# Mesh-head drum pad for electronic kits

**What and who for**
- A single-zone electronic tom pad with a mesh head, for drummers who practise in flats and play on small stages.
- It hangs on a drum rack and triggers a separate sound module.

**Playing**
- Playing surface at least 145 mm across.
- Quiet on head and rim.
- No loud spot in the middle of the head.
- Players set the feel, and replace the head, with an ordinary drum key (5.5 mm square).
- Inside the rim, no metal stands proud where sticks land.

**Size and mass**
- At most 260 mm across, 80 mm high and 340 mm long including its mounting.
- At most 1.1 kg.

**Fits**
- Upright rack rods of 9.5 to 10.5 mm, mounted and released without tools.
- 6.35 mm mono plug, signal on the tip. The module supplies no power.

**Loads and life**
- A hard stroke loads the pad with about 100 N, anywhere on head or rim. It must not bend for good or creep down the rod.
- One million hard strokes.
- Indoor and stage use, sweaty hands. No rain.

**Business**
- 60,000 a year.
- Factory cost at most 18 euros.
- We make percussion hardware. Assembly is by hand at simple benches, and nobody there can set up each pad's sensor.

## Design

**What a stroke does to a pad on a rod**

The rod stands beside the pad, so the worst stroke is 100 N on the rim farthest from it. With the rod about 128 mm from the head's axis and the rim at 110 mm, the moment is 100 N x 0.238 m, or 24 N m. This sizes the mounting and the body near it. Strokes on the head have a shorter arm, but its mesh and foam take the blows.

The clamp could go under the pad or beside it. My bracket is 39 mm high and the pad 64.5 mm, so stacking them gives over 103 mm against the 80 allowed. I put the clamp beside the pad, with its handle pointing outward where a hand reaches it. The 340 mm length allows that.

For the body I compare cast aluminium with ABS. In ABS with 3 mm walls it weighs roughly 0.4 kg. The same walls in aluminium would weigh about 1 kg, which leaves too little for the rest. ABS it is, injection moulded in one piece with the clamp's cheeks, since a separate arm would add tools and screws to an 18 euro product.

**Head, hoop and rim**

The mesh lies over an inner wall, 163 mm across, with its edge rounded to 1.4 mm. A fixed, pre-stretched head would be cheaper, but players must set the feel and replace the head. So the mesh's skirt is potted into an aluminium ring that hangs outside the wall, and a hoop pushes the ring down.

Five M5 bolts draw the hoop down, 72 degrees apart on a 95 mm radius. Eight would pull more evenly, but would cost three more bolts, washers and inserts a pad, or 180,000 of each a year. The bolts run in headed brass inserts set from below, so that their pull seats the heads in the plastic.

The bolts could stand outside the rim. That would also fit in 260 mm, but rim strokes would then land on the tensioning hoop. I put them inside, in recesses. The rim is the body's own outer wall under a rubber cover, and over 3 mm of air separates cover and hoop. A rim stroke goes into the body, and the rubber is there to quiet it. The cover's top stands 8.5 mm above the mesh.

The hoop is glass-filled polyamide, a channel cored from below with 2.8 mm walls. It can descend 7 mm before its sleeves meet the body's bosses. I estimate that playing tension takes 2 to 3 mm, and the rest is for an ageing head.

Air leaves through a 70 mm opening in the floor, so that the body does not act as a closed drum.

**Sensing without a supply**

A force-sensing resistor needs a voltage, which the module does not give. A piezo disc makes its own. Under the middle of the head it would create the loud spot that the brief forbids, and would stand in the air opening. I set it 63 mm off centre, opposite the clamp.

Two 10 mm layers of foam carry the mesh's motion to the 27 mm disc. The tape under the disc is only 20 mm across, so the foam bends the unsupported edge. The steel plate below is screwed to fixed posts: there is nothing to set up at the bench.

**Gripping the rod**

I could mould the rod's seat into the body and squeeze it with a bolt. A hand gives a wing bolt 1.5 to 3 N m, and an M6 thread turns 3 N m into about 3 kN (3 / (0.17 x 0.006)). Two 3.8 mm cheeks, 42 mm high, would carry that at about 9 MPa for months, and ABS would creep and let go. So the force closes within steel.

A U-shaped bracket of 2.5 mm steel has a hole in each leg, drawn out to a 90 degree V. The wing bolt runs in a nut plate inside the bracket and pushes a jaw, which presses the rod into both Vs. A 10.5 mm rod takes 3.1 mm of jaw travel and a 9.5 mm rod 4.3, of 5.5 available. Two springs open the jaw again.

At 1.5 N m the thrust is 1.5 kN. The V flanks together carry 1.41 times that, and at a friction of 0.15 they hold 320 N against a 100 N stroke. Half the thrust, 750 N, seats the rod in each V. A far-rim stroke takes about 650 N of that off the upper one (24 N m over the 36.5 mm between the legs). That leaves about 100 N, less the pad's weight and the sideways force of strokes off the axis, so it isn't shown that the rod stays seated. Before release the thrust must be measured and the seating worked out all round the rim.

The same stroke pulls at the upper bracket screws with about 600 N, or 300 N each, while the lower leg pushes on two heels of the body. An M4 screw at 2 N m clamps with 2.5 kN (2 / (0.2 x 0.004)) and grips at least 375 N. The inserts stand 0.1 mm proud, so the steel is clamped on brass and not on plastic that creeps. Inside the body, six 2.2 mm stays carry the moment across the trough, where the other ribs are 1.4 mm.

**Making 60,000**

Moulds pay at this volume. The body needs draft, thin ribs, cored bosses and one slide for the jack's port. The rim cover is compression moulded, with a groove shallow enough to strip off the core. The mesh is formed hot and trimmed; the ring is a rolled extrusion.

The bracket comes from a progressive die. Its 2 mm inside bends are tighter than the sheet is thick, so the blank lies with both bends across the rolling direction. The sensor plate is stamped; the nut plate is blanked, drilled and tapped. The jaw has one section along its groove, but for the flared ends, which suits pressing and sintering and avoids milling; its two spring pockets are drilled. The stud is cold headed, and the handle moulded over it. Foam and tape are die cut, and the springs coiled.

I buy the bolts, screws, washers, inserts, piezo, jack, wire and resin.

**Order at the bench**

Inserts go in first, then springs and jaw. Bracket, nut plate and wing bolt slide in together and are screwed down. The sensor stack follows, then the jack, with its leads pinched in notches in the ribs. The potted head, hoop, washers and bolts go on from above, and the rim cover last.

**Check against the brief**

- Playing surface: met, 163 mm against 145.
- Size: met. 230 mm across (limit 260) and 64.5 mm high (80); 303 mm long with the jaw open, 309 with the wing bolt at the end of its thread (340).
- Mass: met, 0.97 kg of 1.1.
- No proud metal inside the rim: met. The bolt heads lie 0.5 mm below the hoop's top and move with it.
- Drum key, rods without tools, mono plug: met, with 5.5 mm square bolt heads, a wing bolt for 9.5 to 10.5 mm rods, and a 6.35 mm jack with its signal on the tip.
- No sensor set-up: met, but at a price. The foam is squeezed 2 mm, and foam, tape, plate and moulding can shift that by 1.05 mm either way. Pads will differ somewhat in sensitivity; how much must be measured at both extremes.
- No loud spot in the middle: to be tested. A stroke right over the sensor will still read louder.
- Quiet: to be tested.
- 100 N without lasting bend: to be tested. I estimate 18 to 25 MPa at the stays' roots for a steady load on the far rim, against a yield of about 40, and 5 mm of sag.
- No creep down the rod: to be tested; the sums give 320 N at 1.5 N m, as long as the rod stays seated.
- One million strokes: likely missed as drawn, and the target most at risk. On the far rim I estimate 12 to 18 MPa a stroke, where ABS endures 11 to 14. The test must strike there. Before release the trough needs stronger stays, which bring the worst stress below 11 MPa. Thickness alone would take at least 3.6 mm (2.2 x 18 / 11), and on a 3 mm wall such ribs sink and can hide voids at their roots, where the stress is highest. More stays must find room beside the lower screws' bosses. So their number, places and thickness have to be worked out together, with a stress calculation of the whole body; the model still has the six 2.2 mm ones. Mesh, foam and piezo have no estimate yet and need their own million on the head.
- Sweat: to be tested. The bracket is coated and the bolts and stud are plated, but the jaw and its springs are only blackened and oiled. If they rust, they need a better coating or stainless steel.
- Cost: not costed, so the 18 euros aren't shown; parts, tools and bench time must be added up first. The one-piece body, five bolts, fixed sensor and sintered jaw serve it.

Two more trade-offs remain. The hoop floats on its bolts and tilts if one is turned alone, so it must be tuned crosswise in small steps. Its top starts 0.5 mm above the mesh and sinks to 1.5 to 2.5 mm below at playing tension.

design.py (build123d, millimetres) builds the pieces and their assembly, and ends with product, the parts list, where each made piece names the folder of its shop programs. Its other words: bodies: what moves as one, the first standing still; joins: how the copies of a body hold; joints: a tree, each at 0 in the pose drawn; stops: copies that meet at the end of a range; followers: pushed along until they touch; springs: their two ends; cables: drawn only; order: each copy with the way it comes from, and how far; show: about six seconds of the product at work; stands: false if it is held, hung or bolted down; mounted: what a wall, door or bench holds; comes_out: pulls right out; slings: cloth or cord fast to two bodies; in_place: wound, tied or threaded where it sits; carries: the load of its use; yearly: how many are made in a year; spec: the ratings, loads, sizes and flows of such a product.

FILE: design.py
"""Single-zone mesh-head electronic drum pad (a tom: one sensor, mono jack) with a rubber rim and a rod clamp."""
from math import asin, atan2, cos, degrees, radians, sin, tan

from build123d import *


UP = (Align.CENTER, Align.CENTER, Align.MIN)
DOWN = (Align.CENTER, Align.CENTER, Align.MAX)
DRAFT, RIB_DRAFT = 1, 0.5  # degrees

# Headed brass heat-set inserts: thread, length, hole, knurl, head across and thick
M4_INSERT, M5_INSERT = (4, 8.2, 5.6, 6.3, 7.1, 0.8), (5, 9.5, 6.4, 7.1, 7.9, 1.1)

# Body
WALL = 3
WALL_R, WALL_Z = 109.5, 29  # lower edge of the outer wall
BEAD_R, BEAD_Z, BODY_H = 110.6, 59, 60  # bead that holds the rim cover
PAD_ANGLE = 16  # to each side of the bracket the bead is left out
FOOT_R = (78, 88)  # flat ring underneath
VENT_R, VENT_Z, VENT_H = 35, 5, 27  # central wall round the air opening
EDGE_R, EDGE_T, EDGE_Z, EDGE_ROUND = 81.5, 2.6, 55, 1.4  # inner wall, the bearing edge of the head
RIB_PITCH, RIB_T, RIB_Z, TROUGH_Z = 18, 1.4, (25, 34), 31
GUSSET_R, GUSSET_Z, GUSSET_ROUND = 103.5, 50, 3  # outside the hoop, the trough's ribs run up the wall
STAY_T, STAY_Y = 2.2, (-27.5, -14.5, -5, 5, 14.5, 27.5)  # stays carry the clamp's moment across the trough
NOTCH_R, NOTCH_W, NOTCH_Z, LEAD_D = 45, 2.1, 22, 1.2  # notches in the ribs pinch the two leads side by side
BOLTS, BOLT_R = 5, 95
BOSS_D, BOSS_Z = 19, 8
INSERT_Z, NECK_D = 18, 13.5  # head of the M5 insert, and the boss round it
POST_R, POST_D, PILOT_D, PILOT_H = 66, 8, 2.2, 10  # posts for 2.9 screws
POST_X, POST_Y = POST_R * cos(radians(RIB_PITCH)), POST_R * sin(radians(RIB_PITCH))
CHEEK_Y, CHEEK_T, CHEEK_X, CHEEK_Z = 25.8, 3.8, 155, (4, 46)

# Rim cover
RIM_R, RIM_Z, RIM_ROUND = (104, 115.5), (48, 64.5), (4.5, 6)
RIM_SKIRT_Z, RIM_STRETCH = 53, 0.6  # its inner skirt, and how far it is drawn into the wall that it grips

# Head and hoop
MESH_T = 1  # two plies, laid obliquely
SKIRT_ANGLE, SKIRT_Z = 20, 40  # the mesh ends inside the ring
RING_R, RING_W, RING_Z, RING_H = 83, 6.5, 38, 7  # aluminium channel
RING_T, RING_LIP = 1, 1.4  # its legs thicken upward and key the potting
HOOP_R, HOOP_Z = (87, 100.5), 56.5
RECESS_D, RECESS_Z, RECESS_ROUND = 12.5, 47, 2
HOOP_T, RING_PLAY, BOLT_HOLE_D, SLEEVE_D = 2.8, 0.6, 6.2, 11.5  # the hoop's sleeves stop on the body's bosses
BOLT_L, BOLT_PITCH, BOLT_WASHER_T = 30, 0.8, 1

# Sensor
PLATE_T, SCREW_HOLE_D, EAR_R = 1.5, 3.4, 5
TAPE_D, TAPE_T = 20, 1.5
BRASS_D, BRASS_T, CERAMIC_D, CERAMIC_T = 27, 0.3, 20, 0.2
CUSHION_D, CUSHION_H, CUSHION_NOTCH_D = 28, 10, 14  # two layers of sheet that is split to within 0.3
CUSHION_SQUEEZE = 2  # of both layers together, between ceramic and mesh
PIEZO_Z = EDGE_Z - (2 * CUSHION_H - CUSHION_SQUEEZE) - BRASS_T - CERAMIC_T
# the layers are drawn at their free height, sunk into each other and into the mesh by the squeeze
CUSHION_Z = (PIEZO_Z + BRASS_T, EDGE_Z + 0.4 * CUSHION_SQUEEZE - CUSHION_H)
SENSOR_POST_Z = PIEZO_Z - TAPE_T - PLATE_T

# Socket for a 6.35 mm jack plug
JACK_ANGLE, JACK_Z, JACK_R, PANEL_T, TUNNEL_W = 72, 17, 77.5, 3.5, 20  # JACK_R: its seat inside the inner wall
JACK_BODY, JACK_NECK_D, JACK_NECK_L, JACK_PITCH, JACK_BORE, JACK_HOLE_D = (16, 19, 25), 9.5, 8, 0.794, 6.45, 9.7
JACK_TAG_Y, JACK_TAG, JACK_WASHER_T, JACK_NUT_AF, JACK_NUT_T = 6, (2, 0.5, 6), 0.6, 12.7, 2.4

# Clamp for a drum rack's rod of 9.5 to 10.5 mm
STEEL_T, CORNER_R = 2.5, 1.5
BEND_R = 2  # the bracket's front edges are as sharp as the steel bends
BRACKET_X, BRACKET_W, BRACKET_Z, BRACKET_ARC_R = 153, 51, (5, 44), 111
CLAMP_Z = sum(BRACKET_Z) / 2
ROD_HOLE_X, ROD_HOLE_D, VEE_ANGLE, VEE_R = 131.5, 14.5, 90, 1.5
TOP_SCREW = (114.5, 20.5)
LOW_SCREW, LOW_LEG_X, HEEL_Y = (100.5, 19), 94.5, 12  # the lower leg's end butts on a heel of the body
LUG_D, LUG_WEB, LUG_LEAD, STUD_HOLE_D = 11, 5, 0.6, 6.6
M4_HOLE_D, INSERT_PROUD = 4.3, 0.1  # ISO 273 fine; tightened to 2 N m, the screws clamp steel on the inserts' brass heads, not on plastic
WASHER_T, SPRING_WASHER_T = 0.5, 0.9
NUT_T, NUT_W, NUT_H = 6, BRACKET_W, 29  # the nut plate carries the screw's thrust out to the bracket's bends
KEY_X, KEY_Y, KEY_H, KEY_PLAY = 147, 22, 2 * (WALL_Z - CLAMP_Z), 0.2  # a key on each cheek holds it in line with the screw
JAW_X = BRACKET_X - STEEL_T - NUT_T  # its back, when open
JAW_GROOVE_X, JAW_GROOVE_D = 137, 12
JAW_LEAD, JAW_LEAD_ANGLE, JAW_LAND = 2, 30, 0.2  # both ends of the groove flare out past the rod hole
JAW_L, JAW_W, JAW_SIDE_L, JAW_PLAY = 12.5, 34, 7, 0.4
JAW_H = BRACKET_Z[1] - BRACKET_Z[0] - 2 * (STEEL_T + JAW_PLAY)
GUIDE_X, GUIDE_T, GUIDE_Z = (132.8, 142.8), 1.8, (9, 40)  # ribs on the cheeks: one guides the jaw, one keeps the nut plate

# Two springs open the jaw
SPRING_D, SPRING_WIRE, SPRING_COILS, SPRING_FREE = 7, 0.6, 11, 31
SPRING_X, SPRING_Y, TONGUE_H, TONGUE_L, TONGUE_T, POCKET_D, POCKET_L = 110.5, 11.5, 5.2, 6, 1.8, 7.5, 3.5
SPRING_L = JAW_X - JAW_L + POCKET_L - SPRING_X

# Wing bolt
HANDLE_X, HANDLE_L, HUB_D, HUB_L = 158.5, 29.5, 13, 11
WING_SPAN, WING_D, WING_TIP_D, WING_CROWN, WING_ANGLE = 36, 15, 5.5, 3, 52
WING_PARTING, WING_WALL = (HUB_L + HANDLE_L) / 2, 2
STUD_D, STUD_PITCH = 6, 1
STUD_L, STUD_THREAD_L, STUD_HEAD_D, STUD_HEAD_H, STUD_POINT = 28, 26, 9, 4, 0.6
JAW_TRAVEL = HANDLE_X - BRACKET_X  # until the handle meets the bracket


def lean(height, angle=DRAFT):
    return height * tan(radians(angle))


def polar(r, angle, z=0):
    return (r * cos(radians(angle)), r * sin(radians(angle)), z)


def both_sides(x, y):
    return [(x, y), (x, -y)]


def whole(half):
    """An outline's corners on both sides of y = 0."""
    return half + [(x, -y, r) for x, y, r in half[::-1] if y]


def outline(corners):
    """A face from (x, y) corners; a third figure rounds that corner."""
    with BuildSketch() as face:
        Polygon(*[c[:2] for c in corners], align=None)
        for x, y, radius in [c for c in corners if len(c) == 3]:
            fillet(face.vertices().sort_by_distance((x, y, 0))[0], radius)
    return face.sketch


def turned(corners, arc=360):
    """A solid of revolution from (r, z) corners."""
    with BuildPart() as solid:
        with BuildSketch(Plane.XZ):
            add(outline(corners))
        revolve(axis=Axis.Z, revolution_arc=arc)
    return solid.part


def peg(d, z0, z1, angle=DRAFT):
    """A drafted boss or core pin, d across at z0 and wider toward z1."""
    return turned([(0, z0), (d / 2, z0), (d / 2 + lean(abs(z1 - z0), angle), z1), (0, z1)])


def disc(d, height, bore=0, align=UP):
    with BuildPart() as part:
        Cylinder(d / 2, height, align=align)
        if bore:
            Hole(bore / 2)
    return part.part


def insert_hole(size, depth):
    """A tapered hole for a heat-set insert, from its head at z = 0 downward; it runs through and leaves the melt room."""
    _, length, hole, _, head_d, head_t = size
    return peg(hole - 2 * lean(depth - length / 2, RIB_DRAFT), -depth, 0, RIB_DRAFT) + disc(head_d, head_t, align=DOWN)


def rhombus(r, tip_r, tip_y):
    """The corners of a rhombus round a circle r and two smaller ones at +-tip_y."""
    flank = asin((r - tip_r) / tip_y)
    return [(r / cos(flank), 0, r), (0, r / sin(flank), tip_r), (-r / cos(flank), 0, r), (0, -r / sin(flank), tip_r)]


def tunnel(width, panel):
    """An arch for the plug, open below, that ends this far outside the jack's seat."""
    foot, top = width / 2 + lean(JACK_Z + width / 2), JACK_Z + width / 2
    with BuildPart() as arch:
        with BuildSketch(Plane.YZ):
            add(outline([(-foot, -1), (foot, -1), (width / 2, top, width / 2 - 1), (-width / 2, top, width / 2 - 1)]))
        extrude(amount=BEAD_R)
        split(bisect_by=Plane(JACK_SEAT).offset(panel))
    return arch.part.rotate(Axis.Z, JACK_ANGLE)


def port(r):
    """The hole for the jack's neck through the inner wall, out to radius r."""
    return peg(JACK_HOLE_D, JACK_R - 0.5, r, RIB_DRAFT).moved(Rot(0, 0, JACK_ANGLE) * Pos(0, 0, JACK_Z) * Rot(0, 90, 0))


BOLT_PLACES = [Rot(0, 0, (k + 0.5) * 360 / BOLTS) * Pos(BOLT_R, 0) for k in range(BOLTS)]
BOLT_INSERTS = [place * Pos(0, 0, INSERT_Z) * Rot(180, 0, 0) for place in BOLT_PLACES]
BRACKET_SEATS = [Pos(x, y, BRACKET_Z[1]) for x, y in both_sides(*TOP_SCREW)] + [Pos(x, y, BRACKET_Z[0]) * Rot(180, 0, 0) for x, y in both_sides(*LOW_SCREW)]
BRACKET_INSERTS = [seat * Pos(0, 0, -STEEL_T) for seat in BRACKET_SEATS]
SENSOR_POSTS = [Pos(x, y, SENSOR_POST_Z) for x, y in both_sides(-POST_X, POST_Y)]
JACK_SEAT = Pos(JACK_R, 0, JACK_Z) * Rot(0, 90 + RIB_DRAFT, 0)  # leans with the wall's draft
SPRING_SEATS = [Pos(x, y, CLAMP_Z) * Rot(0, 90, 0) for x, y in both_sides(SPRING_X, SPRING_Y)]


def blades(thickness, places, corners):
    """Drafted ribs that run outward from their places, trimmed to a turned outline."""
    top = max(corner[1] for corner in corners)
    with BuildPart() as blade:
        with BuildSketch(Plane.XY.offset(top)):
            Rectangle(WALL_R, thickness, align=(Align.MIN, Align.CENTER))
        extrude(amount=-top, taper=-RIB_DRAFT)
    return [place * blade.part & turned(corners) for place in places]


def make_ribs():
    """Ribs across the floor and the trough; toward the clamp they are stouter."""
    middle, wall = EDGE_R - EDGE_T / 2, WALL_R - WALL + 1
    floor = [(VENT_R + 1, 1), (middle, 1), (middle, RIB_Z[1]), (VENT_R + 1, RIB_Z[0])]
    trough = [(middle, 1), (wall + 1, 1), (wall + 1, GUSSET_Z), (wall, GUSSET_Z), (GUSSET_R, TROUGH_Z, GUSSET_ROUND), (middle, TROUGH_Z)]
    plain = [Rot(0, 0, angle) for angle in range(2 * RIB_PITCH, 360 - RIB_PITCH, RIB_PITCH) if angle != JACK_ANGLE]
    with BuildPart() as ribs:
        add(blades(RIB_T, plain, floor) + blades(STAY_T, [Rot(0, 0, k * RIB_PITCH) for k in (-1, 0, 1)], floor))
        add(blades(RIB_T, plain, trough) + blades(STAY_T, [Pos(0, y) for y in STAY_Y], trough))
        # notched for the leads
        inner, outer = NOTCH_R - NOTCH_W / 2, NOTCH_R + NOTCH_W / 2
        notch = turned([(inner, NOTCH_Z), (outer, NOTCH_Z), (outer + lean(BODY_H - NOTCH_Z), BODY_H), (inner - lean(BODY_H - NOTCH_Z), BODY_H)], 180 - JACK_ANGLE - RIB_PITCH)
        add(notch, rotation=(0, 0, JACK_ANGLE + RIB_PITCH / 2), mode=Mode.SUBTRACT)
    return ribs.part


def make_jack_seat():
    """A flat on the inner wall, between two ribs that keep the jack from turning."""
    width, top = JACK_BODY[1] + 0.8, JACK_Z + TUNNEL_W / 2
    with BuildPart() as seat:
        with BuildSketch(Plane.XY.offset(top)):
            with Locations((JACK_R + lean(top - JACK_Z, RIB_DRAFT), 0)):
                Rectangle(2 * WALL, width + 2 * RIB_T)
                Rectangle(WALL, width, align=(Align.MAX, Align.CENTER), mode=Mode.SUBTRACT)
        extrude(amount=-top, taper=-RIB_DRAFT)
    return seat.part.rotate(Axis.Z, JACK_ANGLE)


def make_room():
    """The hollow of the body, less all that stands in it."""
    edge_in, flare = EDGE_R - EDGE_T, lean(EDGE_Z, RIB_DRAFT)
    with BuildPart() as room:
        add(turned([
            (0, VENT_H), (VENT_R + EDGE_T, VENT_H, 1), (VENT_R + WALL, VENT_Z + WALL, 1.5), (edge_in - flare, WALL, 1.5),
            (edge_in, EDGE_Z, 1), (EDGE_R, EDGE_Z, EDGE_ROUND), (EDGE_R + flare, WALL, 1), (FOOT_R[1] - 1.5, WALL, 1),
            (WALL_R - WALL, WALL_Z + 1, 2), (WALL_R - WALL + lean(BODY_H - WALL_Z), BODY_H + 1), (0, BODY_H + 1)]))
        add([make_ribs(), make_jack_seat(), tunnel(TUNNEL_W + 5, 2)], mode=Mode.SUBTRACT)
        with Locations(*BOLT_PLACES):
            add(peg(BOSS_D - 1, INSERT_Z + WALL, 0) + peg(NECK_D, TROUGH_Z, INSERT_Z), mode=Mode.SUBTRACT)
        with Locations(*both_sides(*LOW_SCREW)):
            add(peg(LUG_D - 0.5, TROUGH_Z, 0), mode=Mode.SUBTRACT)
        with Locations(*SENSOR_POSTS):
            add(peg(POST_D, 0, -SENSOR_POST_Z), mode=Mode.SUBTRACT)
    return room.part


def make_lug(x, y, z):
    """A boss for a bracket screw, tied to wall and cheek by ribs; the bracket's leg rides up its chamfer."""
    with BuildPart() as lug:
        with BuildSketch(Plane.XY.offset(z)):
            with Locations((x, y)):
                Circle(LUG_D / 2)
                Rectangle(LUG_D, LUG_WEB, degrees(atan2(y, x)), align=(Align.MAX, Align.CENTER))
                Rectangle(LUG_WEB, CHEEK_Y + 2 - y, align=(Align.CENTER, Align.MIN))
        extrude(amount=WALL_Z - z, taper=-RIB_DRAFT)
        chamfer(lug.faces().sort_by_distance((x, y, z))[0].edges(), LUG_LEAD)
    return lug.part


def make_cheek():
    """One cheek of the bracket, with its ribs, key, heel and lugs."""
    with BuildPart() as cheek:
        with BuildSketch(Plane.XY.offset(WALL_Z)) as plan:
            with Locations((FOOT_R[0], CHEEK_Y)):
                RectangleRounded(CHEEK_X - FOOT_R[0], CHEEK_T, 1.8, align=Align.MIN)
        for z in CHEEK_Z:
            extrude(plan.sketch, amount=z - WALL_Z, taper=DRAFT)
        fillet(cheek.edges().group_by(Axis.Z)[0] + cheek.edges().group_by(Axis.Z)[-1], 1.2)
        with BuildSketch(Plane.XY.offset(WALL_Z)) as guides:
            with Locations(*[(x, JAW_W / 2 + JAW_PLAY) for x in GUIDE_X]):
                Rectangle(GUIDE_T, CHEEK_Y + 2 - JAW_W / 2, align=(Align.CENTER, Align.MIN))
        for z in GUIDE_Z:
            extrude(guides.sketch, amount=z - WALL_Z, taper=RIB_DRAFT)
        with BuildSketch(Plane.XY.offset(WALL_Z)):  # key
            with Locations((KEY_X, KEY_Y)):
                Rectangle(GUIDE_T, CHEEK_Y + 2 - KEY_Y, align=(Align.CENTER, Align.MIN))
        extrude(amount=-KEY_H, taper=RIB_DRAFT)
        with BuildSketch(Plane.XY.offset(BRACKET_Z[0])):  # heel
            with Locations((LOW_LEG_X, HEEL_Y)):
                Rectangle(WALL, CHEEK_Y + 2 - HEEL_Y, align=(Align.MAX, Align.MIN))
        extrude(amount=WALL_Z - BRACKET_Z[0], taper=-RIB_DRAFT)
        inset = STEEL_T + INSERT_PROUD
        add([make_lug(*TOP_SCREW, BRACKET_Z[1] - inset), make_lug(*LOW_SCREW, BRACKET_Z[0] + inset)])
    return cheek.part


def make_spring_seat():
    """A rib with a tongue, onto which a spring is pushed."""
    half = WALL_Z - CLAMP_Z
    with BuildPart() as seat:
        with BuildSketch(Plane.XY.offset(half)):
            Rectangle(3 * WALL, STAY_T, align=(Align.MAX, Align.CENTER))
        extrude(amount=-2 * half, taper=RIB_DRAFT)
        with BuildSketch(Plane.XZ):
            SlotOverall(2 * TONGUE_L, TONGUE_H)
        extrude(amount=TONGUE_T / 2, both=True)
    return seat.part


def make_body():
    flare = lean(BEAD_Z - WALL_Z)
    with BuildPart() as body:
        add(turned([
            (VENT_R, BODY_H), (VENT_R, VENT_H), (VENT_R + 0.4, VENT_Z, 3), (FOOT_R[0], 0), (FOOT_R[1], 0, 4), (WALL_R, WALL_Z, 1.5),
            (WALL_R + flare, BEAD_Z), (BEAD_R, BEAD_Z), (WALL_R + flare, BODY_H)]))
        # over the bracket the wall leans inward and has no bead
        with Locations(Rot(0, 0, -PAD_ANGLE)):
            add(turned([(BOLT_R, WALL_Z), (BEAD_R + 1, WALL_Z), (BEAD_R + 1, BODY_H), (BOLT_R, BODY_H)], 2 * PAD_ANGLE), mode=Mode.SUBTRACT)
            add(turned([(BOLT_R, WALL_Z), (WALL_R + 2 * flare, WALL_Z), (WALL_R + flare, BODY_H), (BOLT_R, BODY_H)], 2 * PAD_ANGLE))
        cheek = make_cheek()
        add([cheek, cheek.mirror(Plane.XZ)])
        with Locations(*BOLT_PLACES):
            add(turned([(0, BOSS_Z), (BOSS_D / 2, BOSS_Z, 1), (BOSS_D / 2 + lean(WALL_Z - BOSS_Z), WALL_Z), (0, WALL_Z)]))
        with Locations(*[seat.position for seat in SPRING_SEATS]):
            add(make_spring_seat())
        add(make_room(), mode=Mode.SUBTRACT)
        with Locations(*BOLT_PLACES):  # cored from below
            add(peg(BOSS_D - 2 * WALL, INSERT_Z, 0), mode=Mode.SUBTRACT)
        with Locations(*BOLT_INSERTS):  # set from below, so that the bolts pull the inserts' heads onto their seats
            add(insert_hole(M5_INSERT, TROUGH_Z - INSERT_Z), mode=Mode.SUBTRACT)
        with Locations(*BRACKET_INSERTS):
            add(insert_hole(M4_INSERT, TROUGH_Z - BRACKET_Z[0] - STEEL_T), mode=Mode.SUBTRACT)
        with Locations(*SENSOR_POSTS):  # pilot holes above, cored from below
            add([peg(PILOT_D, -PILOT_H, 0, RIB_DRAFT), peg(POST_D / 2, -PILOT_H - 2, -SENSOR_POST_Z)], mode=Mode.SUBTRACT)
        add(tunnel(TUNNEL_W, PANEL_T) + port(WALL_R), mode=Mode.SUBTRACT)
    return body.part


def make_rim_cover():
    (inner, outer), (low, top) = RIM_R, RIM_Z
    wall_in, wall_out = WALL_R - WALL + lean(BODY_H - WALL_Z), WALL_R + lean(BEAD_Z - WALL_Z) - RIM_STRETCH
    return turned([
        (inner, RIM_SKIRT_Z, 1), (wall_in, RIM_SKIRT_Z), (wall_in, BODY_H), (wall_out, BODY_H), (BEAD_R - RIM_STRETCH, BEAD_Z),
        (wall_out, BEAD_Z), (wall_out - lean(BEAD_Z - low), low), (outer - 1.5, low, 1), (outer, top, RIM_ROUND[1]), (inner, top, RIM_ROUND[0])])


MOUTH_X, MOUTH_Y = HOOP_R[1] - BOLT_R + 0.2, RECESS_D / 2 + 2 * RECESS_ROUND
RECESS = whole([(-RECESS_D / 2, RECESS_D / 2, RECESS_D / 2 - 0.05), (MOUTH_X, RECESS_D / 2, RECESS_ROUND), (MOUTH_X, MOUTH_Y, 1), (RECESS_D, MOUTH_Y, 1)])


def make_hoop():
    inner, outer = HOOP_R
    ring_r, seat_z, roof = RING_R + RING_W, RING_Z + RING_H, HOOP_Z - HOOP_T
    seat_r = ring_r + RING_PLAY
    with BuildPart() as channel:  # cored from below, with ribs and bosses
        add(turned([(ring_r, RING_Z), (ring_r, seat_z), (ring_r + 0.2, roof, 1), (outer - HOOP_T, roof, 1), (outer - HOOP_T + 0.3, RING_Z)]))
        with BuildSketch(Plane.XY.offset(RING_Z)):
            with PolarLocations(BOLT_R, 360 // RIB_PITCH, RIB_PITCH / 2):
                Rectangle(2 * RECESS_D, RIB_T)
        extrude(amount=HOOP_Z - RING_Z, taper=-RIB_DRAFT, mode=Mode.SUBTRACT)
        with Locations(*BOLT_PLACES):
            add(peg(RECESS_D + 4.5, RECESS_Z - WALL, HOOP_Z) + peg(SLEEVE_D, RING_Z, RECESS_Z), mode=Mode.SUBTRACT)
    with BuildPart() as hoop:
        add(turned([(inner - 0.25, seat_z), (seat_r, seat_z), (seat_r + 0.1, RING_Z), (outer + 0.35, RING_Z), (outer, HOOP_Z, 1), (inner, HOOP_Z, 1)]))
        add(channel.part, mode=Mode.SUBTRACT)
        with BuildSketch(Plane.XY.offset(RECESS_Z)):  # recesses for the drum key, open outward between rounded corners
            with Locations(*BOLT_PLACES):
                add(outline(RECESS))
        extrude(amount=HOOP_Z - RECESS_Z, taper=-DRAFT, mode=Mode.SUBTRACT)
        with Locations(*BOLT_PLACES):
            add(peg(BOLT_HOLE_D, RECESS_Z, RING_Z, RIB_DRAFT), mode=Mode.SUBTRACT)
    return hoop.part


def mesh_line(depth, z=SKIRT_Z):
    """The mesh's underside (depth 0) or face (MESH_T): its corner over the bearing edge, and its skirt at z."""
    corner = EDGE_R - EDGE_ROUND + lean(EDGE_ROUND + depth, 45 - SKIRT_ANGLE / 2)
    return [(0, EDGE_Z + depth), (corner, EDGE_Z + depth, EDGE_ROUND + depth), (corner + lean(EDGE_Z + depth - z, SKIRT_ANGLE), z)]


def make_mesh():
    return turned(mesh_line(0) + mesh_line(MESH_T)[::-1])


RING_HOLLOW = [(RING_W - RING_LIP, RING_H), (RING_W - RING_T, RING_T), (RING_T, RING_T), (RING_LIP, RING_H)]
RING_SECTION = [(0, RING_H), (0, 0), (RING_W, 0), (RING_W, RING_H), *RING_HOLLOW]

def make_head_ring():
    """Rolled to a butt joint, which the potting bridges; it is drawn closed."""
    return turned([(RING_R + r, RING_Z + z) for r, z in RING_SECTION])


def make_potting():
    with BuildPart() as resin:
        add(turned([(RING_R + r, RING_Z + z) for r, z in RING_HOLLOW]))
        add(make_mesh(), mode=Mode.SUBTRACT)
    return resin.part


SENSOR_PLATE = rhombus(TAPE_D / 2 + 1, EAR_R, POST_Y)

def make_sensor_plate():
    with BuildPart() as plate:
        extrude(outline(SENSOR_PLATE), amount=PLATE_T)
        with Locations(*both_sides(0, POST_Y)):
            Hole(SCREW_HOLE_D / 2)
    return plate.part


def make_tape_disc():
    return disc(TAPE_D, TAPE_T)


def make_cushion():
    with BuildPart() as cushion:
        Cylinder(CUSHION_D / 2, CUSHION_H, align=UP)
        with Locations((CUSHION_D / 2, 0)):  # clears the solder joints
            Hole(CUSHION_NOTCH_D / 2)
    return cushion.part


# The plans of the bracket's legs: one half, from the bend to the tip
ARC_ANGLE = asin(BRACKET_W / 2 / BRACKET_ARC_R)
TOP_LEG = [(BRACKET_ARC_R * cos(ARC_ANGLE), BRACKET_W / 2, CORNER_R), (BRACKET_ARC_R / cos(0.9 * ARC_ANGLE), 0, BRACKET_ARC_R)]
LOW_LEG = [(LOW_LEG_X, BRACKET_W / 2, CORNER_R)]
VEE = ROD_HOLE_D / 2 / sin(radians(VEE_ANGLE / 2))
# a round hole drawn out to a V, into which the jaw presses the rod
ROD_HOLE = [(ROD_HOLE_X - VEE, 0, VEE_R), *[(ROD_HOLE_X + x, y, ROD_HOLE_D / 2 - 0.05) for x, y in ((0, -VEE), (VEE, 0), (0, VEE))]]


def leg(half, z):
    """The prism over a leg's plan, half as high as the bracket."""
    plan = outline([*both_sides(BRACKET_X, -BRACKET_W / 2), *whole(half)])
    return extrude(plan.moved(Pos(0, 0, z)), amount=CLAMP_Z - BRACKET_Z[0], dir=(0, 0, 1), mode=Mode.PRIVATE)


def make_clamp_bracket():
    low, top = BRACKET_Z
    with BuildPart() as bracket:
        with BuildSketch(Plane.XZ):
            with BuildLine():
                FilletPolyline((LOW_LEG_X, low), (BRACKET_X, low), (BRACKET_X, top), (LOW_LEG_X, top), radius=BEND_R + STEEL_T)
                offset(amount=STEEL_T, side=Side.LEFT)
            make_face()
        extrude(amount=BRACKET_W / 2, both=True)
        add(leg(LOW_LEG, low) + leg(TOP_LEG, CLAMP_Z), mode=Mode.INTERSECT)
        extrude(outline(ROD_HOLE), amount=top, mode=Mode.SUBTRACT)
        with Locations(*[(x, y, top) for x, y in both_sides(*TOP_SCREW)], *[(x, y, low + STEEL_T) for x, y in both_sides(*LOW_SCREW)]):
            Hole(M4_HOLE_D / 2, STEEL_T)
        with Locations(Pos(BRACKET_X, 0, CLAMP_Z) * Rot(0, 90, 0)):
            Hole(STUD_HOLE_D / 2, STEEL_T)
    return bracket.part


NUT_QUARTER = [(KEY_H / 2 + KEY_PLAY, KEY_Y - CORNER_R, CORNER_R), (KEY_H / 2 + KEY_PLAY, NUT_W / 2, CORNER_R), (NUT_H / 2, NUT_W / 2, NUT_T / 2)]
NUT_PLATE = whole([(-x, y, r) for x, y, r in NUT_QUARTER[::-1]] + NUT_QUARTER)  # notched for the keys


def make_nut_plate():
    with BuildPart() as plate:
        extrude(outline(NUT_PLATE), amount=NUT_T, dir=(0, 0, 1))
        Hole(STUD_D / 2)  # M6
    return plate.part


def jaw_plan():
    """The jaw's section: its back at x = 0, the groove for the rod in its front."""
    side = JAW_SIDE_L - JAW_L
    with BuildSketch() as plan:
        add(outline(whole([(0, STUD_D, 2), (side, 1.5 * STUD_D, 2), (side, JAW_W / 2, 0.5), (-JAW_L, JAW_W / 2, 0.5)])))
        with Locations((JAW_GROOVE_X - JAW_X - JAW_GROOVE_D / 2, 0)):
            Circle(JAW_GROOVE_D / 2, mode=Mode.SUBTRACT)
        fillet(plan.vertices().group_by(Axis.X)[0].sort_by_distance((0, 0, 0))[:2], 0.5)
    return plan.sketch


def jaw_blank():
    """The jaw as it is pressed: the punches form the rod's lead-in at both ends of the groove."""
    r, end = JAW_GROOVE_D / 2, JAW_H / 2
    root = end - (JAW_LEAD - JAW_LAND) / tan(radians(JAW_LEAD_ANGLE))
    with BuildPart() as blank:
        extrude(jaw_plan(), amount=end, both=True)
        with Locations(*[Pos(JAW_GROOVE_X - JAW_X - r, 0) * Rot(flip, 0, 0) for flip in (0, 180)]):
            add(turned([(0, root), (r + JAW_LAND, root), (r + JAW_LEAD, end), (0, end)]), mode=Mode.SUBTRACT)
    return blank.part


JAW_POCKETS = [(x, y, 0) for x, y in both_sides(-JAW_L, SPRING_Y)]


def make_clamp_jaw():
    with BuildPart() as jaw:
        add(jaw_blank())
        with Locations(*[Pos(*at) * Rot(0, -90, 0) for at in JAW_POCKETS]):
            Hole(POCKET_D / 2, POCKET_L)
    return jaw.part


def make_jaw_spring():
    return disc(SPRING_D, SPRING_L, SPRING_D - 2 * SPRING_WIRE)


STUD_IN_HANDLE = Pos(0, 0, JAW_X - HANDLE_X)


def make_wing_stud():
    """The head's knurl, which keys it in the handle, is drawn plain."""
    r, head, top = STUD_D / 2, STUD_HEAD_D / 2, STUD_L + STUD_HEAD_H
    return turned([(0, 0), (r - STUD_POINT, 0), (r, STUD_POINT), (r, STUD_L), (head, STUD_L, 0.4), (head, top, 0.4), (0, top)])


def make_wing_handle():
    tip_y, crown_r = (WING_SPAN - WING_TIP_D) / 2, (WING_SPAN / 2) ** 2 / (2 * WING_CROWN)
    with BuildPart() as pockets:  # cored from the end
        with BuildSketch(Plane.XY.offset(HANDLE_L)):
            add(outline(rhombus(WING_D / 2 - WING_WALL, WING_TIP_D / 2 - WING_WALL + 0.5, tip_y - 2)))
            Circle(WING_D / 2 - 1, mode=Mode.SUBTRACT)
        extrude(amount=HUB_L + 5 - HANDLE_L, taper=RIB_DRAFT)
        add(peg(WING_D / 2 + 1, JAW_X - HANDLE_X + STUD_L + STUD_HEAD_H + 2, HANDLE_L))
    with BuildPart() as handle:
        with BuildSketch(Plane.XY.offset(WING_PARTING)) as plan:
            add(outline(rhombus(WING_D / 2, WING_TIP_D / 2, tip_y)))
        for z in (HUB_L - 1, HANDLE_L + 1):
            extrude(plan.sketch, amount=z - WING_PARTING, taper=DRAFT)
        for z in (HUB_L + crown_r, HANDLE_L - crown_r):  # both ends are crowned
            with Locations(Pos(0, 0, z) * Rot(0, 90, 0)):
                Cylinder(crown_r, 2 * WING_D, mode=Mode.INTERSECT)
        fillet([edge for face in handle.faces() if abs(face.normal_at().Z) > 0.9 for edge in face.edges()], 1.5)
        add(turned([(0, 0), (HUB_D / 2, 0, 0.8), (HUB_D / 2 + lean(HUB_L), HUB_L + 3), (0, HUB_L + 3)]))
        add([pockets.part, STUD_IN_HANDLE * make_wing_stud()], mode=Mode.SUBTRACT)
    return handle.part


# Bought parts
def make_insert(size):
    """Drawn at the size of its hole, without the knurl that melts in."""
    thread, length, hole, _, head_d, head_t = size
    return disc(hole, length, thread, DOWN) + disc(head_d, head_t, thread, DOWN)


def make_tension_bolt():
    with BuildPart() as bolt:  # 5.5 mm square for a drum key
        with BuildSketch():
            RectangleRounded(5.5, 5.5, 0.5)
        extrude(amount=8)
        Cone(10.6, 2.6, 8, align=UP, mode=Mode.INTERSECT)
        add(turned([(0, -BOLT_L), (2, -BOLT_L), (2.5, 0.5 - BOLT_L), (2.5, -5), (2.2, -5), (2.2, 0), (4.5, 0), (4.5, 1.5, 0.6), (0, 1.5)]))
    return bolt.part


def pan_screw(d, length, head_d, head_h, tip):
    with BuildPart() as screw:
        add(turned([(0, -length), (d / 2 - 0.3 * tip, -length), (d / 2, tip - length), (d / 2, 0), (head_d / 2, 0), (head_d / 2, head_h, 0.8 * head_h), (0, head_h)]))
        with BuildSketch(Plane.XY.offset(head_h)):
            Rectangle(d, d / 4)
            Rectangle(d / 4, d)
        extrude(amount=-0.6 * head_h, mode=Mode.SUBTRACT)
    return screw.part


def make_spring_washer():
    with BuildPart() as washer:
        add(disc(7.6, SPRING_WASHER_T, 4.6))
        with Locations(Location((3.8, 0, SPRING_WASHER_T / 2), (30, 0, 0))):
            Box(3.8, 0.3, 3.6, mode=Mode.SUBTRACT)
    return washer.part


def make_jack_body():
    with BuildPart() as body:
        Box(*JACK_BODY, align=DOWN)
        chamfer(body.edges().filter_by(Axis.Z), 1)
        Cylinder(JACK_NECK_D / 2, JACK_NECK_L, align=UP)
        Hole(JACK_BORE / 2, 23)
        chamfer(body.edges().group_by(Axis.Z)[-1], 0.4)
    return body.part


def make_jack_tags():
    with BuildPart() as tags:
        with Locations(*[(x, y, -JACK_BODY[2]) for x, y in both_sides(0, JACK_TAG_Y)]):
            Box(*JACK_TAG, align=DOWN)
            with Locations(Pos(0, 0, -4) * Rot(90, 0, 0)):
                Cylinder(0.55, 2, mode=Mode.SUBTRACT)
    return tags.part


def make_jack_washer():
    with BuildPart() as washer:
        add(disc(JACK_NUT_AF, JACK_WASHER_T, JACK_HOLE_D))
        with PolarLocations(JACK_HOLE_D / 2, 10):  # gaps between the teeth
            Hole(0.8)
    return washer.part


def make_jack_nut():
    bore, corner = JACK_NECK_D / 2, 0.58 * JACK_NUT_AF
    with BuildPart() as nut:
        add(turned([(bore, 0), (corner, 0), (corner, JACK_NUT_T - 0.66), (0.49 * JACK_NUT_AF, JACK_NUT_T), (bore, JACK_NUT_T)]))
        with BuildSketch():
            RegularPolygon(JACK_NUT_AF / 2, 6, major_radius=False)
        extrude(amount=JACK_NUT_T, mode=Mode.INTERSECT)
    return nut.part


JACK = Rot(0, 0, JACK_ANGLE) * JACK_SEAT
WING = Pos(JAW_X, 0, CLAMP_Z) * Rot(-WING_ANGLE, 0, 0) * Rot(0, 90, 0)

if __name__ == "__main__":
    bolt, bolt_washer, bolt_insert = make_tension_bolt(), disc(10, BOLT_WASHER_T, 5.3), make_insert(M5_INSERT)
    screw, washer, spring_washer = pan_screw(4, 12, 8, 3.1, 0.5), disc(8, WASHER_T, 4.3), make_spring_washer()
    insert, plate_screw = make_insert(M4_INSERT), pan_screw(2.9, 9.5, 5.5, 2.4, 2.3)
    assembly = Compound(children=[
        Pos() * make_body(),  # Body-1
        Pos() * make_rim_cover(),  # Rim cover-1
        Pos() * make_hoop(),  # Hoop-1
        Pos() * make_mesh(),  # Mesh-1
        Pos() * make_head_ring(),  # Head ring-1
        Pos() * make_potting(),  # Potting-1
        *[place * Pos(0, 0, RECESS_Z + BOLT_WASHER_T) * bolt for place in BOLT_PLACES],  # Tension bolt
        *[place * Pos(0, 0, RECESS_Z) * bolt_washer for place in BOLT_PLACES],  # Tension washer
        *[place * bolt_insert for place in BOLT_INSERTS],  # Tension insert
        Pos(-POST_X, 0, SENSOR_POST_Z) * make_sensor_plate(),  # Sensor plate-1
        Pos(-POST_X, 0, PIEZO_Z - TAPE_T) * make_tape_disc(),  # Tape disc-1
        Pos(-POST_X, 0, PIEZO_Z) * disc(BRASS_D, BRASS_T),  # Piezo brass-1
        Pos(-POST_X, 0, PIEZO_Z + BRASS_T) * disc(CERAMIC_D, CERAMIC_T),  # Piezo ceramic-1
        *[Pos(-POST_X, 0, z) * make_cushion() for z in CUSHION_Z],  # Cushion
        JACK * make_jack_body(),  # Jack body-1
        JACK * make_jack_tags(),  # Jack tags-1
        JACK * Pos(0, 0, PANEL_T) * make_jack_washer(),  # Jack washer-1
        JACK * Pos(0, 0, PANEL_T + JACK_WASHER_T) * make_jack_nut(),  # Jack nut-1
        *[post * Pos(0, 0, PLATE_T) * plate_screw for post in SENSOR_POSTS],  # Plate screw
        Pos() * make_clamp_bracket(),  # Clamp bracket-1
        Pos(JAW_X, 0, CLAMP_Z) * Rot(0, 90, 0) * make_nut_plate(),  # Nut plate-1
        Pos(JAW_X, 0, CLAMP_Z) * make_clamp_jaw(),  # Clamp jaw-1
        *[seat * make_jaw_spring() for seat in SPRING_SEATS],  # Jaw spring
        WING * make_wing_stud(),  # Wing stud-1
        WING * STUD_IN_HANDLE.inverse() * make_wing_handle(),  # Wing handle-1
        *[place * insert for place in BRACKET_INSERTS],  # Bracket insert
        *[seat * washer for seat in BRACKET_SEATS],  # Bracket washer
        *[seat * Pos(0, 0, WASHER_T) * spring_washer for seat in BRACKET_SEATS],  # Spring washer
        *[seat * Pos(0, 0, WASHER_T + SPRING_WASHER_T) * screw for seat in BRACKET_SEATS],  # Bracket screw
    ])


def copies(name, count):
    return [f"{name}-{k}" for k in range(1, count + 1)]


def lead(colour, start, side):
    """A lead from the piezo, through the notches of the ribs, to one tag of the jack."""
    ribs = range(180 - RIB_PITCH, JACK_ANGLE, -RIB_PITCH)
    tag = (JACK * Pos(0, side * JACK_TAG_Y, 1 - JACK_BODY[2] - JACK_TAG[2])).position
    return {"d": LEAD_D, "finish": f"{colour} plastic", "through": [
        ["frame", start, [1, 0, 0.3]],
        *[["frame", polar(NOTCH_R + side * NOTCH_W / 4, a, NOTCH_Z + 1), polar(1, a - 90)] for a in ribs],
        ["frame", tag + (0, 0, 1), [0, 0, -1]]]}


def bought_insert(size, pitch, grams):
    thread, length, hole, knurl, head_d, _ = size
    return {"bought": f"headed brass heat-set insert M{thread} x {length}, head {head_d}, knurl {knurl}, for a {hole} hole", "material": "brass", "finish": "brass", "grams": grams,
            "threads": [{"male": False, "d": thread, "pitch": pitch, "from": [0, 0, 0], "to": [0, 0, -length]}]}


JACK_SOCKET = "enclosed 6.35 mm mono jack socket with threaded nose, 30 V 1 A"
PIEZO = "piezo disc 27 mm, 4.6 kHz, 20 nF"
HOOP_TRAVEL, HOOP_LIFT = RING_Z - TROUGH_Z, M5_INSERT[1]  # down to its stop, of which playing tension takes 2 to 3; up as far as the bolts hold
product = {
    "name": "Mesh-head electronic drum pad",
    "yearly": 60000,
    "pieces": {
        "Body": {"folder": "body", "material": "ABS", "finish": "black plastic"},
        "Rim cover": {"folder": "rim_cover", "material": "rubber EPDM", "finish": "black rubber"},
        "Hoop": {"folder": "hoop", "material": "PA6-GF30", "finish": "white plastic"},
        "Mesh": {"folder": "mesh", "material": "fabric", "finish": "white fabric"},  # two plies of open polyester weave, drawn as one sheet
        "Head ring": {"folder": "head_ring", "material": "aluminium 6063-T6", "finish": "aluminium"},
        "Sensor plate": {"folder": "sensor_plate", "material": "galvanised steel DX51D", "finish": "zinc steel"},
        "Tape disc": {"folder": "tape_disc", "material": "foam", "finish": "white foam"},  # foam tape, adhesive on both faces
        "Cushion": {"folder": "cushion", "material": "foam", "finish": "light grey foam"},  # polyurethane foam, adhesive below
        "Clamp bracket": {"folder": "clamp_bracket", "material": "mild steel S235", "finish": "black paint"},  # the paint is an e-coat
        "Nut plate": {"folder": "nut_plate", "material": "mild steel S235", "finish": "zinc steel",
                      "threads": [{"male": False, "d": STUD_D, "pitch": STUD_PITCH, "from": [0, 0, 0], "to": [0, 0, NUT_T]}]},
        "Clamp jaw": {"folder": "clamp_jaw", "material": "sintered steel", "finish": "blackened steel"},
        "Jaw spring": {"folder": "jaw_spring", "material": "spring steel", "finish": "blackened steel"},
        "Wing stud": {"folder": "wing_stud", "material": "bolt steel 23MnB4", "finish": "nickel",
                      "threads": [{"male": True, "d": STUD_D, "pitch": STUD_PITCH, "from": [0, 0, 0], "to": [0, 0, STUD_THREAD_L]}]},
        "Wing handle": {"folder": "wing_handle", "material": "PA6-GF30", "finish": "black plastic"},
        "Potting": {"bought": "epoxy potting resin", "material": "epoxy", "finish": "light grey plastic", "grams": 13},
        "Tension bolt": {"bought": "drum key tension screw M5 x 30, square 5.5, steel, chrome", "material": "mild steel", "finish": "chrome", "grams": 6,
                         "threads": [{"male": True, "d": 5, "pitch": BOLT_PITCH, "from": [0, 0, -5], "to": [0, 0, -BOLT_L]}]},
        "Tension washer": {"bought": "ISO7089 M5"},
        "Tension insert": bought_insert(M5_INSERT, BOLT_PITCH, 1.3),
        "Piezo brass": {"bought": PIEZO, "material": "brass", "finish": "brass", "grams": 1.5},
        "Piezo ceramic": {"bought": PIEZO, "material": "ceramic", "finish": "silver", "grams": 0.5},
        # the socket's neck is nickel-plated brass, drawn as one with its body
        "Jack body": {"bought": JACK_SOCKET, "material": "pa6, glass-filled", "finish": "black plastic", "grams": 7,
                      "threads": [{"male": True, "d": JACK_NECK_D, "pitch": JACK_PITCH, "from": [0, 0, 0], "to": [0, 0, JACK_NECK_L]}]},
        "Jack tags": {"bought": JACK_SOCKET, "material": "brass, tinned", "finish": "tinned", "grams": 0.1},
        "Jack washer": {"bought": "internal tooth lock washer 3/8, 9.7 x 12.7 x 0.6", "material": "steel", "finish": "nickel", "grams": 0.2},
        "Jack nut": {"bought": "thin panel nut 3/8-32, hexagon 12.7, 2.4 thick, brass", "material": "brass", "finish": "nickel", "grams": 1.5,
                     "threads": [{"male": False, "d": JACK_NECK_D, "pitch": JACK_PITCH, "from": [0, 0, 0], "to": [0, 0, JACK_NUT_T]}]},
        "Plate screw": {"bought": "TAPPING 2.9x9.5"},
        "Bracket insert": bought_insert(M4_INSERT, 0.7, 1),
        "Bracket washer": {"bought": "small washer M4, ISO 7092, 4.3 x 8 x 0.5", "material": "steel", "finish": "nickel", "grams": 0.14},
        "Spring washer": {"bought": "spring lock washer M4, DIN 127 B, 4.1 x 7.6 x 0.9", "material": "zinc steel", "finish": "nickel", "grams": 0.19},
        "Bracket screw": {"bought": "ISO7045 M4x12", "finish": "nickel"},
    },
    "bodies": {
        "frame": ["Body-1"],
        "hoop": ["Hoop-1", "Head ring-1", "Potting-1"],  # the ring is not fixed to the hoop: the mesh pulls it up against it
        **{f"bolt {k}": [f"Tension bolt-{k}", f"Tension washer-{k}"] for k in range(1, BOLTS + 1)},  # the washers are loose and need not turn
        "jaw": ["Clamp jaw-1"],
        "wing": ["Wing stud-1", "Wing handle-1"],
    },
    "joins": [
        ["Rim cover-1", "Body-1", "snap"],
        ["Potting-1", "Head ring-1", "glue"], ["Mesh-1", "Potting-1", "glue"],
        *[[insert, "Body-1", "press"] for insert in copies("Tension insert", BOLTS) + copies("Bracket insert", 4)],  # heat-set
        ["Tape disc-1", "Sensor plate-1", "glue"], ["Piezo brass-1", "Tape disc-1", "glue"], ["Cushion-1", "Piezo brass-1", "glue"], ["Cushion-2", "Cushion-1", "glue"],
        ["Wing handle-1", "Wing stud-1", "overmould"],
    ],
    "joints": [
        # the hoop floats on its bolts, and tilts by up to 1.2 degrees when one is turned alone
        {"name": "hoop", "type": "slide", "on": "frame", "moves": "hoop", "at": [0, 0, HOOP_Z], "axis": [0, 0, -1], "range": [-HOOP_LIFT, HOOP_TRAVEL]},
        *[{"name": f"bolt {k}", "type": "screw", "pitch": BOLT_PITCH, "on": "frame", "moves": f"bolt {k}", "at": place.position + (0, 0, RECESS_Z), "axis": [0, 0, -1],
           "range": [360 * mm / BOLT_PITCH for mm in (-HOOP_LIFT, HOOP_TRAVEL)], "comes_out": True} for k, place in enumerate(BOLT_PLACES, 1)],
        {"name": "wing", "type": "screw", "pitch": STUD_PITCH, "on": "frame", "moves": "wing", "at": [JAW_X, 0, CLAMP_Z], "axis": [-1, 0, 0],
         "range": [360 * mm / STUD_PITCH for mm in (-NUT_T, JAW_TRAVEL)], "comes_out": True},
        {"name": "jaw", "type": "slide", "on": "frame", "moves": "jaw", "at": [JAW_X, 0, CLAMP_Z], "axis": [-1, 0, 0], "range": [0, JAW_TRAVEL]},
    ],
    "followers": [
        # the stretched mesh is the hoop's spring; once it is slack, the bolts rise alone and the hoop is lifted off by hand
        {"joint": "hoop", "between": ["Hoop-1", *copies("Tension washer", BOLTS)], "toward": -1},
        {"joint": "jaw", "between": ["Clamp jaw-1", "Wing stud-1"], "toward": -1},
    ],
    "springs": [{"copy": f"Jaw spring-{k}", "from": ["frame", seat.position], "to": ["jaw", seat.position + (SPRING_L, 0, 0)]} for k, seat in enumerate(SPRING_SEATS, 1)],
    "stops": [
        {"joint": "jaw", "at": 0, "between": ["Clamp jaw-1", "Nut plate-1"]},
        {"joint": "wing", "at": 360 * JAW_TRAVEL / STUD_PITCH, "between": ["Wing handle-1", "Clamp bracket-1"]},
        {"joint": "hoop", "at": HOOP_TRAVEL, "between": ["Hoop-1", "Body-1"]},
    ],
    "slings": [["Mesh-1", "frame", "hoop"]],  # it is fast to the ring only, and stretches over the body's bearing edge
    "cables": [
        lead("red", [CERAMIC_D / 2 - 1.5 - POST_X, 1, PIEZO_Z + 0.9], 1),  # ceramic to tip
        lead("black", [BRASS_D / 2 - 1.5 - POST_X, -1.5, PIEZO_Z + 0.7], -1),  # brass to sleeve
    ],

    "order": [
        {"put": ["Body-1"]},
        {"put": copies("Tension insert", BOLTS) + ["Bracket insert-3", "Bracket insert-4"], "from": [0, 0, -1], "travel": 35},
        {"put": ["Bracket insert-1", "Bracket insert-2"], "from": [0, 0, 1], "travel": 35},
        # the handle is moulded over the stud, not pushed on
        {"group": "wing bolt", "steps": [{"put": ["Wing stud-1"]}, {"put": ["Wing handle-1"], "from": [1, 0, 0], "travel": 20}]},
        {"put": copies("Jaw spring", 2), "from": [1, 0, 0], "travel": 50},
        {"put": ["Clamp jaw-1"], "from": [1, 0, 0], "travel": 30},
        {"group": "clamp", "steps": [
            {"put": ["Clamp bracket-1"]},
            {"put": ["Nut plate-1"], "from": [-1, 0, 0], "travel": 60},
            {"put": ["@wing bolt"], "from": [1, 0, 0], "travel": 20}]},
        {"put": ["@clamp"], "from": [1, 0, 0], "travel": 70},
        *[{"put": [f"{name}-{k}" for k in pair], "from": [0, 0, way], "travel": 30}
          for pair, way in (((1, 2), 1), ((3, 4), -1)) for name in ("Bracket washer", "Spring washer", "Bracket screw")],
        {"group": "sensor", "steps": [
            {"put": ["Sensor plate-1"]},
            {"put": ["Tape disc-1"], "from": [0, 0, 1], "travel": 10},
            {"put": ["Piezo brass-1", "Piezo ceramic-1"], "from": [0, 0, 1], "travel": 10},
            *[{"put": [layer], "from": [0, 0, 1], "travel": 10} for layer in copies("Cushion", 2)]]},
        {"put": ["@sensor"], "from": [0, 0, 1], "travel": 30},
        {"put": copies("Plate screw", 2), "from": [0, 0, 1], "travel": 50},
        {"put": ["Jack body-1", "Jack tags-1"], "path": [polar(-JACK_NECK_L - 0.3, JACK_ANGLE), [0, 0, 60]]},
        *[{"put": [name], "from": (JACK * Pos(0, 0, 1)).position - JACK.position, "travel": 40} for name in ("Jack washer-1", "Jack nut-1")],
        {"group": "head", "steps": [
            {"put": ["Head ring-1"]},
            {"put": ["Potting-1"], "in_place": "poured"},
            {"put": ["Mesh-1"], "from": [0, 0, 1], "travel": 10}]},  # it is set in the resin before that cures
        {"put": ["@head"], "from": [0, 0, 1], "travel": 35},
        {"put": ["Hoop-1"], "from": [0, 0, 1], "travel": 35},
        {"put": copies("Tension washer", BOLTS), "from": [0, 0, 1], "travel": 20},
        {"put": copies("Tension bolt", BOLTS), "from": [0, 0, 1], "travel": 45},
        {"put": ["Rim cover-1"], "from": [0, 0, 1], "travel": 20},
    ],
    "show": [
        {"move": {"wing": 1440}, "seconds": 2.5},
        {"move": {f"bolt {k}": 1080 for k in range(1, BOLTS + 1)}, "seconds": 1.5},
        {"move": {f"bolt {k}": 0 for k in range(1, BOLTS + 1)}, "seconds": 1},
        {"move": {"wing": 0}, "seconds": 1.5},
    ],
    "stands": False, "mounted": ["Clamp bracket-1"],  # in use it hangs on the rack's rod
    "carries": [{"on": ["Rim cover-1"], "newtons": 100}],
    "spec": {
        "size": [303, 230, 64.5], "grams": 970,
        "work": [{"drive": "wing", "by": "hand", "out": "jaw", "travel": JAW_TRAVEL, "newtons": 1500}],  # at 1.5 N m
        "loads": [{"joint": "wing", "newton_metres": 3}, {"on": "Hoop-1", "newtons": 100, "way": [0, 0, -1]}, {"on": "Jack body-1", "newtons": 50, "way": [0, 0, -1]}],
    },
}
